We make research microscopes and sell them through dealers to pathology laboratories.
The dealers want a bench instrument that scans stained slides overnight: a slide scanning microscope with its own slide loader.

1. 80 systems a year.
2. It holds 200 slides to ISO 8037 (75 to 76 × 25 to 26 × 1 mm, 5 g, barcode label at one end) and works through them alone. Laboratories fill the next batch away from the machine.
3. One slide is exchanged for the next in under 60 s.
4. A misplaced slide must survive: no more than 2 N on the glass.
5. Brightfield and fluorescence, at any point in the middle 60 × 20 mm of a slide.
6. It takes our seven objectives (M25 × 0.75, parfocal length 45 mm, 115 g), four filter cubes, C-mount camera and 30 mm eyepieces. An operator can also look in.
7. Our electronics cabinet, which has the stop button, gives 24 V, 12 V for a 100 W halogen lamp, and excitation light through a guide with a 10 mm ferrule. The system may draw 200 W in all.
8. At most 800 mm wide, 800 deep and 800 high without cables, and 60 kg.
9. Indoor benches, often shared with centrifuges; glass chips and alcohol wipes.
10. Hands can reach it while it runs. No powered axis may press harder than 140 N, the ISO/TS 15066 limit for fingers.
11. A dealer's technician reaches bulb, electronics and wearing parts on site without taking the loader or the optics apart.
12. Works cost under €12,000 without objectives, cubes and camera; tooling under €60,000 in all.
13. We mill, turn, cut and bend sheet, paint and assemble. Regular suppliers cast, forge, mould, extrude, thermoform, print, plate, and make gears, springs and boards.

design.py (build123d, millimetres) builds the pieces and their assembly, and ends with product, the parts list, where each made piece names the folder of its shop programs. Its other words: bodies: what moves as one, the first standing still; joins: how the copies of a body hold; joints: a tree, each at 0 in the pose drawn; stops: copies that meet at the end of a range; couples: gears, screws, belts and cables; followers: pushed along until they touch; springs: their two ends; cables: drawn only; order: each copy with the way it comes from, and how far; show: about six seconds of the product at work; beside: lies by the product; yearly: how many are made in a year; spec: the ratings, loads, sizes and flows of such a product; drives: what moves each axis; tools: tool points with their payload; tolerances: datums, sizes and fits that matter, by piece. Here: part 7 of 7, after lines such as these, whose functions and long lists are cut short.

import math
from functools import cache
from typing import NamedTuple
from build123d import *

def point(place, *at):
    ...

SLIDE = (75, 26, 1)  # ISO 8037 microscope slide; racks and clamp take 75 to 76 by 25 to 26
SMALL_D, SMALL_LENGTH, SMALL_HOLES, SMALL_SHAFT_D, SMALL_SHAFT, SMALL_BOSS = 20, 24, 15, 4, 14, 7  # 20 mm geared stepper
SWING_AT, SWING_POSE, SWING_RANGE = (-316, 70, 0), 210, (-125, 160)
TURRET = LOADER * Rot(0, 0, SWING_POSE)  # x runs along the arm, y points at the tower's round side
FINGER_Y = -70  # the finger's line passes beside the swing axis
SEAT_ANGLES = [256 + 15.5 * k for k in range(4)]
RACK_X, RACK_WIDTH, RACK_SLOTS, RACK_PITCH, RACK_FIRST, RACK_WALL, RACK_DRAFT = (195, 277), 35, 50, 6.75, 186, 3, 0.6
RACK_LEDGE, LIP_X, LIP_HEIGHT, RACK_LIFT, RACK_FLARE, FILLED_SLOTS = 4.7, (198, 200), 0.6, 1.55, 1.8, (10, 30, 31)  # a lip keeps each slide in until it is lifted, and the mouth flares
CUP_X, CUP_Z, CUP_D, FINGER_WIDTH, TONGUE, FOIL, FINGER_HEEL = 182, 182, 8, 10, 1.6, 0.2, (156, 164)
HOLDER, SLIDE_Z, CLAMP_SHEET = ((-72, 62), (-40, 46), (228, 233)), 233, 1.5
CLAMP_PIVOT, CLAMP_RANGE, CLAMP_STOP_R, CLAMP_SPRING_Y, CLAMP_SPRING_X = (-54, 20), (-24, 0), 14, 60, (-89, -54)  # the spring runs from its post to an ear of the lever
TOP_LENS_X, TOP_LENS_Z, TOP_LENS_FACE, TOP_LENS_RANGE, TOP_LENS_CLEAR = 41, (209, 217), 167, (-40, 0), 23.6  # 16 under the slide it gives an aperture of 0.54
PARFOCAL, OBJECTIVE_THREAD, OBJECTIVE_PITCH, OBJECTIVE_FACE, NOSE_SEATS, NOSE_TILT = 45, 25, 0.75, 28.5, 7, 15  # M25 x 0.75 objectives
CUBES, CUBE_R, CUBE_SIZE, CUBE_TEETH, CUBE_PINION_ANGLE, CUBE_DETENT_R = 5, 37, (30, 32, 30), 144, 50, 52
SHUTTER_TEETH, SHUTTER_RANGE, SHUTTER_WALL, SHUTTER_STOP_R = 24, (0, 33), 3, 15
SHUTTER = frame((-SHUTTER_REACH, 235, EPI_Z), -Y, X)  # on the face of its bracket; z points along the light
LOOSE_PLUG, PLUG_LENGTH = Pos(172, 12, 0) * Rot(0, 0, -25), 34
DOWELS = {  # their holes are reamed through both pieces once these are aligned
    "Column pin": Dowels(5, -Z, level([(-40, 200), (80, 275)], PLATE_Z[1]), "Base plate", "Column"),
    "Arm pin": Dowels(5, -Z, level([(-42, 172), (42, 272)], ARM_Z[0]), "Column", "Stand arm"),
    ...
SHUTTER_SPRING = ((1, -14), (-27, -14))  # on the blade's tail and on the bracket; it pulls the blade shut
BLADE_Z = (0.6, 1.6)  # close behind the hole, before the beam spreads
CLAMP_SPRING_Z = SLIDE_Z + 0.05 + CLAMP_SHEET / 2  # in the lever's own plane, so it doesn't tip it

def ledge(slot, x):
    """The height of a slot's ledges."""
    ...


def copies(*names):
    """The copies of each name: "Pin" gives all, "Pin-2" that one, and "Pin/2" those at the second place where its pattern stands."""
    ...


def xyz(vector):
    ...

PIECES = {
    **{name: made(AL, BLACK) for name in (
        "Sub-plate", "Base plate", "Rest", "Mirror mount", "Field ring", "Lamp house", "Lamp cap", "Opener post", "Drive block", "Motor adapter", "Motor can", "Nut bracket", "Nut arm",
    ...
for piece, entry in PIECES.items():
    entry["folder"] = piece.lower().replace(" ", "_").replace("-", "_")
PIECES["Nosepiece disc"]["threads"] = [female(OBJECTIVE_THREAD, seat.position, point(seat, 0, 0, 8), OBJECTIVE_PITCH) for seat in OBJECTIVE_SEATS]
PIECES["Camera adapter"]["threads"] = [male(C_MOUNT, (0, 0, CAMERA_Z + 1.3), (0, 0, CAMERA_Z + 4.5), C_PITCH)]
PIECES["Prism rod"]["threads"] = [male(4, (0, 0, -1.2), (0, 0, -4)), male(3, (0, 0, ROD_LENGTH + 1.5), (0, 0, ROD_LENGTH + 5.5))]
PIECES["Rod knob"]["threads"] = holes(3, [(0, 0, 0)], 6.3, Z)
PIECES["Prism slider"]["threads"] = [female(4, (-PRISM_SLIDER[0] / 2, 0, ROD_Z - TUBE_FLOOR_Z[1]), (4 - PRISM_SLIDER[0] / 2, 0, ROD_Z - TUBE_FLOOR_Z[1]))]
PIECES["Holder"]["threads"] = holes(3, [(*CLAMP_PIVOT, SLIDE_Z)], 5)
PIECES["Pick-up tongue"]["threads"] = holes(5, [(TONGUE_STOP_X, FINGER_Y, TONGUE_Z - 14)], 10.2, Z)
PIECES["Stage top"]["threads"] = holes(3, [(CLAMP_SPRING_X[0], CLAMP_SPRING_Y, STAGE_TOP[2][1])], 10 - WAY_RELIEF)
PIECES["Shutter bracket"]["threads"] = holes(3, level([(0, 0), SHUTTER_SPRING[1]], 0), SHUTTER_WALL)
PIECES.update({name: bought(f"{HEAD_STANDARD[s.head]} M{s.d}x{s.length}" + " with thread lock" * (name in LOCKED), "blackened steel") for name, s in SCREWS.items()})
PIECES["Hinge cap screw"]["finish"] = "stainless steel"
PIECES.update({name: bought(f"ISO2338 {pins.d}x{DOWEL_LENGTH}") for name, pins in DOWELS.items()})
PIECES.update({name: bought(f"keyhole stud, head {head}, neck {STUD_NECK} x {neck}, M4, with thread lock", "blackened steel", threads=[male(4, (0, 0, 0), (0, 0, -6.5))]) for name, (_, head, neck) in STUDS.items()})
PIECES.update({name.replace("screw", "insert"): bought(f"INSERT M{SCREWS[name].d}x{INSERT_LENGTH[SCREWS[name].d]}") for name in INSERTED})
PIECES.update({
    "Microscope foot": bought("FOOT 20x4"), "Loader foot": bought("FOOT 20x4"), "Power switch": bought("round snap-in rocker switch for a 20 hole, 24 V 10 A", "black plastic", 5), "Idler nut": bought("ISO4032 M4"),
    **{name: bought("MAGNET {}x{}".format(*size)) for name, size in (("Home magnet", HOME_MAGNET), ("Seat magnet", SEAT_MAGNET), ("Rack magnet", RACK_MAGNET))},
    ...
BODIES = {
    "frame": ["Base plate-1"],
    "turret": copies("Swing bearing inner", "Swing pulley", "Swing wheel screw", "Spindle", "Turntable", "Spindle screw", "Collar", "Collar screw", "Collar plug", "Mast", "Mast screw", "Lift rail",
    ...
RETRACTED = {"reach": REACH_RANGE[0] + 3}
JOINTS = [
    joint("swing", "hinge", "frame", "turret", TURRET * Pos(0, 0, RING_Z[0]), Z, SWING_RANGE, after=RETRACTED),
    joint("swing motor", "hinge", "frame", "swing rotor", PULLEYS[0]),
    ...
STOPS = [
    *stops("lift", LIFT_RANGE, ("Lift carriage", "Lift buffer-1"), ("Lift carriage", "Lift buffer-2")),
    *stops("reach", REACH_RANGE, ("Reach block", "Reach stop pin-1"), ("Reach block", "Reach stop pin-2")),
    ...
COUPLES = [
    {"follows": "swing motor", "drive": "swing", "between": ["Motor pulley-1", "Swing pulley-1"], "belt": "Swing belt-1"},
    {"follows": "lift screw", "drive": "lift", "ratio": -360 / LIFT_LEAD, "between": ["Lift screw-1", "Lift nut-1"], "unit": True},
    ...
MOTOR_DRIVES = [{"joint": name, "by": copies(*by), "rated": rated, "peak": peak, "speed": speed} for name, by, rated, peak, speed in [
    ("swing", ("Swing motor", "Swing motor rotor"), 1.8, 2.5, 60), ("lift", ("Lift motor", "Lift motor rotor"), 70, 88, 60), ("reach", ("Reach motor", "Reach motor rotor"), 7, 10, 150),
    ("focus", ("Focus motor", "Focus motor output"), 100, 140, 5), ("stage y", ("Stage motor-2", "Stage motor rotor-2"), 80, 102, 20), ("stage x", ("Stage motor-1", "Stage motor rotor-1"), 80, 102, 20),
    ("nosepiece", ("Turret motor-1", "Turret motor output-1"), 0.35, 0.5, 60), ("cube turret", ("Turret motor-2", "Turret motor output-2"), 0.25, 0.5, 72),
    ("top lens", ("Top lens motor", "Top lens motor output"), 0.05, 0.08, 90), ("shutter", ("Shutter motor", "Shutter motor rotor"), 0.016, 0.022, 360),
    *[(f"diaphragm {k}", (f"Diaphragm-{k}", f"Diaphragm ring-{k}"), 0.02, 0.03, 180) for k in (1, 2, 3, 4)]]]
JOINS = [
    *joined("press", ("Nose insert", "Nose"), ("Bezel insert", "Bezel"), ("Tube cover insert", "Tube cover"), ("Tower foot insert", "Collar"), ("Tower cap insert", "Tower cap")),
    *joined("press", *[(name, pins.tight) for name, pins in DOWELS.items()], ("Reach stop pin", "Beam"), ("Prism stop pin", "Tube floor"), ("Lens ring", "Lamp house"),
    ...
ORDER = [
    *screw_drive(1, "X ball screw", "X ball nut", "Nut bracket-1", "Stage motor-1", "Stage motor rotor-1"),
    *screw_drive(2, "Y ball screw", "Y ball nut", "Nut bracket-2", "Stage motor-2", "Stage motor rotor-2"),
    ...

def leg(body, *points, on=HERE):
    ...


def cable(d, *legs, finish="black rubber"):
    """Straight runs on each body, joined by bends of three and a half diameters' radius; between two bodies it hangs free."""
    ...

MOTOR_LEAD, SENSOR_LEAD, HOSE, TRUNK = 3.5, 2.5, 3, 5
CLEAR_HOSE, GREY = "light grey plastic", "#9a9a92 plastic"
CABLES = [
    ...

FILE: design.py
    cable(SENSOR_LEAD, leg("stage y", (-82, 40, 214.5), (-70, 40, 214.5), (-70, 60, 214.5), (-152, 60, 214.5), (-152, 75, 195)),
          leg("frame", (-136, 150, 150), (-125, 320, 200), (-114, 385, 241), (-76, 390, 215), (-76, 362, 215))),
    cable(4, leg("focus", (135, -70, 167), (135, -70, 148), (135, -27, 161), (102, -27, 161))),
    cable(SENSOR_LEAD, leg("focus", (-20, 60, 186.5), (-20, 46, 186.5), (-20, 46, 147), (60, 60, 147), (82, 30, 161), (82, -12, 161))),
    cable(MOTOR_LEAD, leg("focus", (TOP_LENS_X, SMALL_D / 2, 147), (TOP_LENS_X, 32, 147), (78, 32, 147), (78, 22, 161), (78, -12, 161))),
    cable(TRUNK, leg("focus", (99, -12, 161), (99, 40, 161)), leg("frame", (122, 150, 110), (122, 300, 110), (122, 395, 215), (78, 400, 215), (78, 362, 215))),
    cable(4, leg("focus", (102, -23, 161), (132, -23, 161), (145, -23, 140)), leg("frame", (172, 20, 70), (186, 58, 22), tuple(point(LOOSE_PLUG, 0, 42, 7.5)), tuple(point(LOOSE_PLUG, 0, 20, 7.5)))),
    cable(6, leg("frame", (-9, 0, 688), (-9, 0, 716), (-52, 10, 708), (-65, 40, 641), (-66, 80, 572), (-57, 130, 480), (-80, 180, 434), (-84, 260, 338), (-118, 345, 245), (-175, 385, 143), (-185, 440, 3),
                 (-185, 500, 3)), finish=GREY),
    cable(5, leg("frame", (11, -8, 692), (11, -8, 718), (-45, 2, 716), (-58, 36, 660), (-72, 70, 590), (-52, 118, 500), (-86, 176, 436), (-78, 250, 352), (-110, 350, 235), (-165, 392, 140), (-170, 440, 2.5),
                 (-170, 500, 2.5))),
]

CUP_BACK, HOVER, LAY_GAP = 66, 6, 1  # from the cup to the slide's far end; its height over the holder as it comes in, under the objectives; its distance from the end contact
HANDOVER = {"stage x": -66, "stage y": 2}  # the slide is laid clear of the three contacts, and the clamp pushes it home; the stage stays over 25 from the tower
PICK_UP = {"stage x": HANDOVER["stage x"] - LAY_GAP, "stage y": 0}  # so it goes back onto the cup as it came
PICK_X = RACK_X[1] - CUP_BACK
PICK_SWING, PICK_REACH, PICK_LIFT = SEAT_ANGLES[1] - SWING_POSE, PICK_X - CUP_X, ledge(FILLED_SLOTS[1], PICK_X) + SLIDE[2] - CUP_Z
LAY_SWING, LAY_LIFT, LAY_REACH = 360 - SWING_POSE, SLIDE_Z + SLIDE[2] - CUP_Z, PICK_UP["stage x"] + SLIDE[0] / 2 - CUP_BACK - SWING_AT[0] - CUP_X

SHOW = [
    {"move": RETRACTED, "seconds": 0.3},
    {"move": {"swing": PICK_SWING, "lift": PICK_LIFT + RACK_LIFT}, "seconds": 0.8},
    {"move": {"reach": PICK_REACH}, "seconds": 0.3},
    {"move": {"lift": PICK_LIFT}, "seconds": 0.1},
    {"move": {"lift": PICK_LIFT + RACK_LIFT}, "seconds": 0.1},
    {"move": RETRACTED, "seconds": 0.3},
    {"move": {"swing": LAY_SWING, "lift": LAY_LIFT + HOVER, **HANDOVER}, "seconds": 1},
    {"move": {"reach": LAY_REACH}, "seconds": 0.4},
    {"move": {"lift": LAY_LIFT}, "seconds": 0.1},
    {"move": {"lift": LAY_LIFT + HOVER}, "seconds": 0.1},
    {"move": {**RETRACTED, "stage x": -20}, "seconds": 0.4},
    {"move": {"focus": -14}, "seconds": 0.2},
    {"move": {"nosepiece": 360 / NOSE_SEATS, "cube turret": 360 / CUBES, "top lens": TOP_LENS_RANGE[0], "shutter": SHUTTER_RANGE[1], "diaphragm 1": 60, "diaphragm 3": 60}, "seconds": 0.5},
    {"move": {"focus": 0, "stage y": -10}, "seconds": 0.3},
    {"move": {"stage x": 30}, "seconds": 0.4},
    {"move": {"stage y": 10}, "seconds": 0.2},
    {"move": {"stage x": -20}, "seconds": 0.4},
    {"move": {"stage y": PICK_UP["stage y"], "top lens": 0}, "seconds": 0.2},
    {"move": {**PICK_UP, "reach": LAY_REACH}, "seconds": 0.4},
    {"move": {"lift": LAY_LIFT}, "seconds": 0.1},
    {"move": {"lift": LAY_LIFT + HOVER}, "seconds": 0.1},
    {"move": RETRACTED, "seconds": 0.3},
]

product = {
    "name": "Slide scanning microscope with slide loader robot",
    "yearly": 80,
    "pieces": PIECES,
    "bodies": BODIES,
    "joins": JOINS,
    "joints": JOINTS,
    "stops": STOPS,
    "couples": COUPLES,
    "followers": [{"joint": "clamp", "between": ["Clamp lever-1", "Opener block-1"], "toward": 1},
                  *[{"joint": f"detent {k}", "between": [f"Detent ball-{k}", on], "toward": 1} for k, on in ((1, "Nosepiece disc-1"), (2, "Cube disc-1"), (3, "Prism slider-1"), (4, "Tongue screw-2"))]],
    "springs": [{"copy": "Clamp spring-1", "from": ["stage x", [CLAMP_SPRING_X[0], CLAMP_SPRING_Y, CLAMP_SPRING_Z]], "to": ["clamp", [CLAMP_SPRING_X[1], CLAMP_SPRING_Y, CLAMP_SPRING_Z]]},
                {"copy": "Shutter spring-1", "from": ["shutter", xyz(point(SHUTTER, *SHUTTER_SPRING[0], BLADE_Z[1] + 3))], "to": ["frame", xyz(point(SHUTTER, *SHUTTER_SPRING[1], BLADE_Z[1] + 3))]}],
    "drives": MOTOR_DRIVES,
    "beside": copies("Rack", "Rack back", "Rack magnet", "Stored slide"),
    "tools": [{"on": "Suction cup-1", "at": xyz(point(TURRET, CUP_X, FINGER_Y, CUP_Z)), "payload_kg": 0.005}, {"on": "Holder-1", "at": [0, 0, SLIDE_Z], "payload_kg": 0.005}],
    "tolerances": {"together": [[pins.tight, pins.slip] for pins in DOWELS.values()]},
    "cables": CABLES,
    "order": ORDER,
    "show": SHOW,
    "spec": {"grams": 52000, "volts": 24, "watts": 200},
}
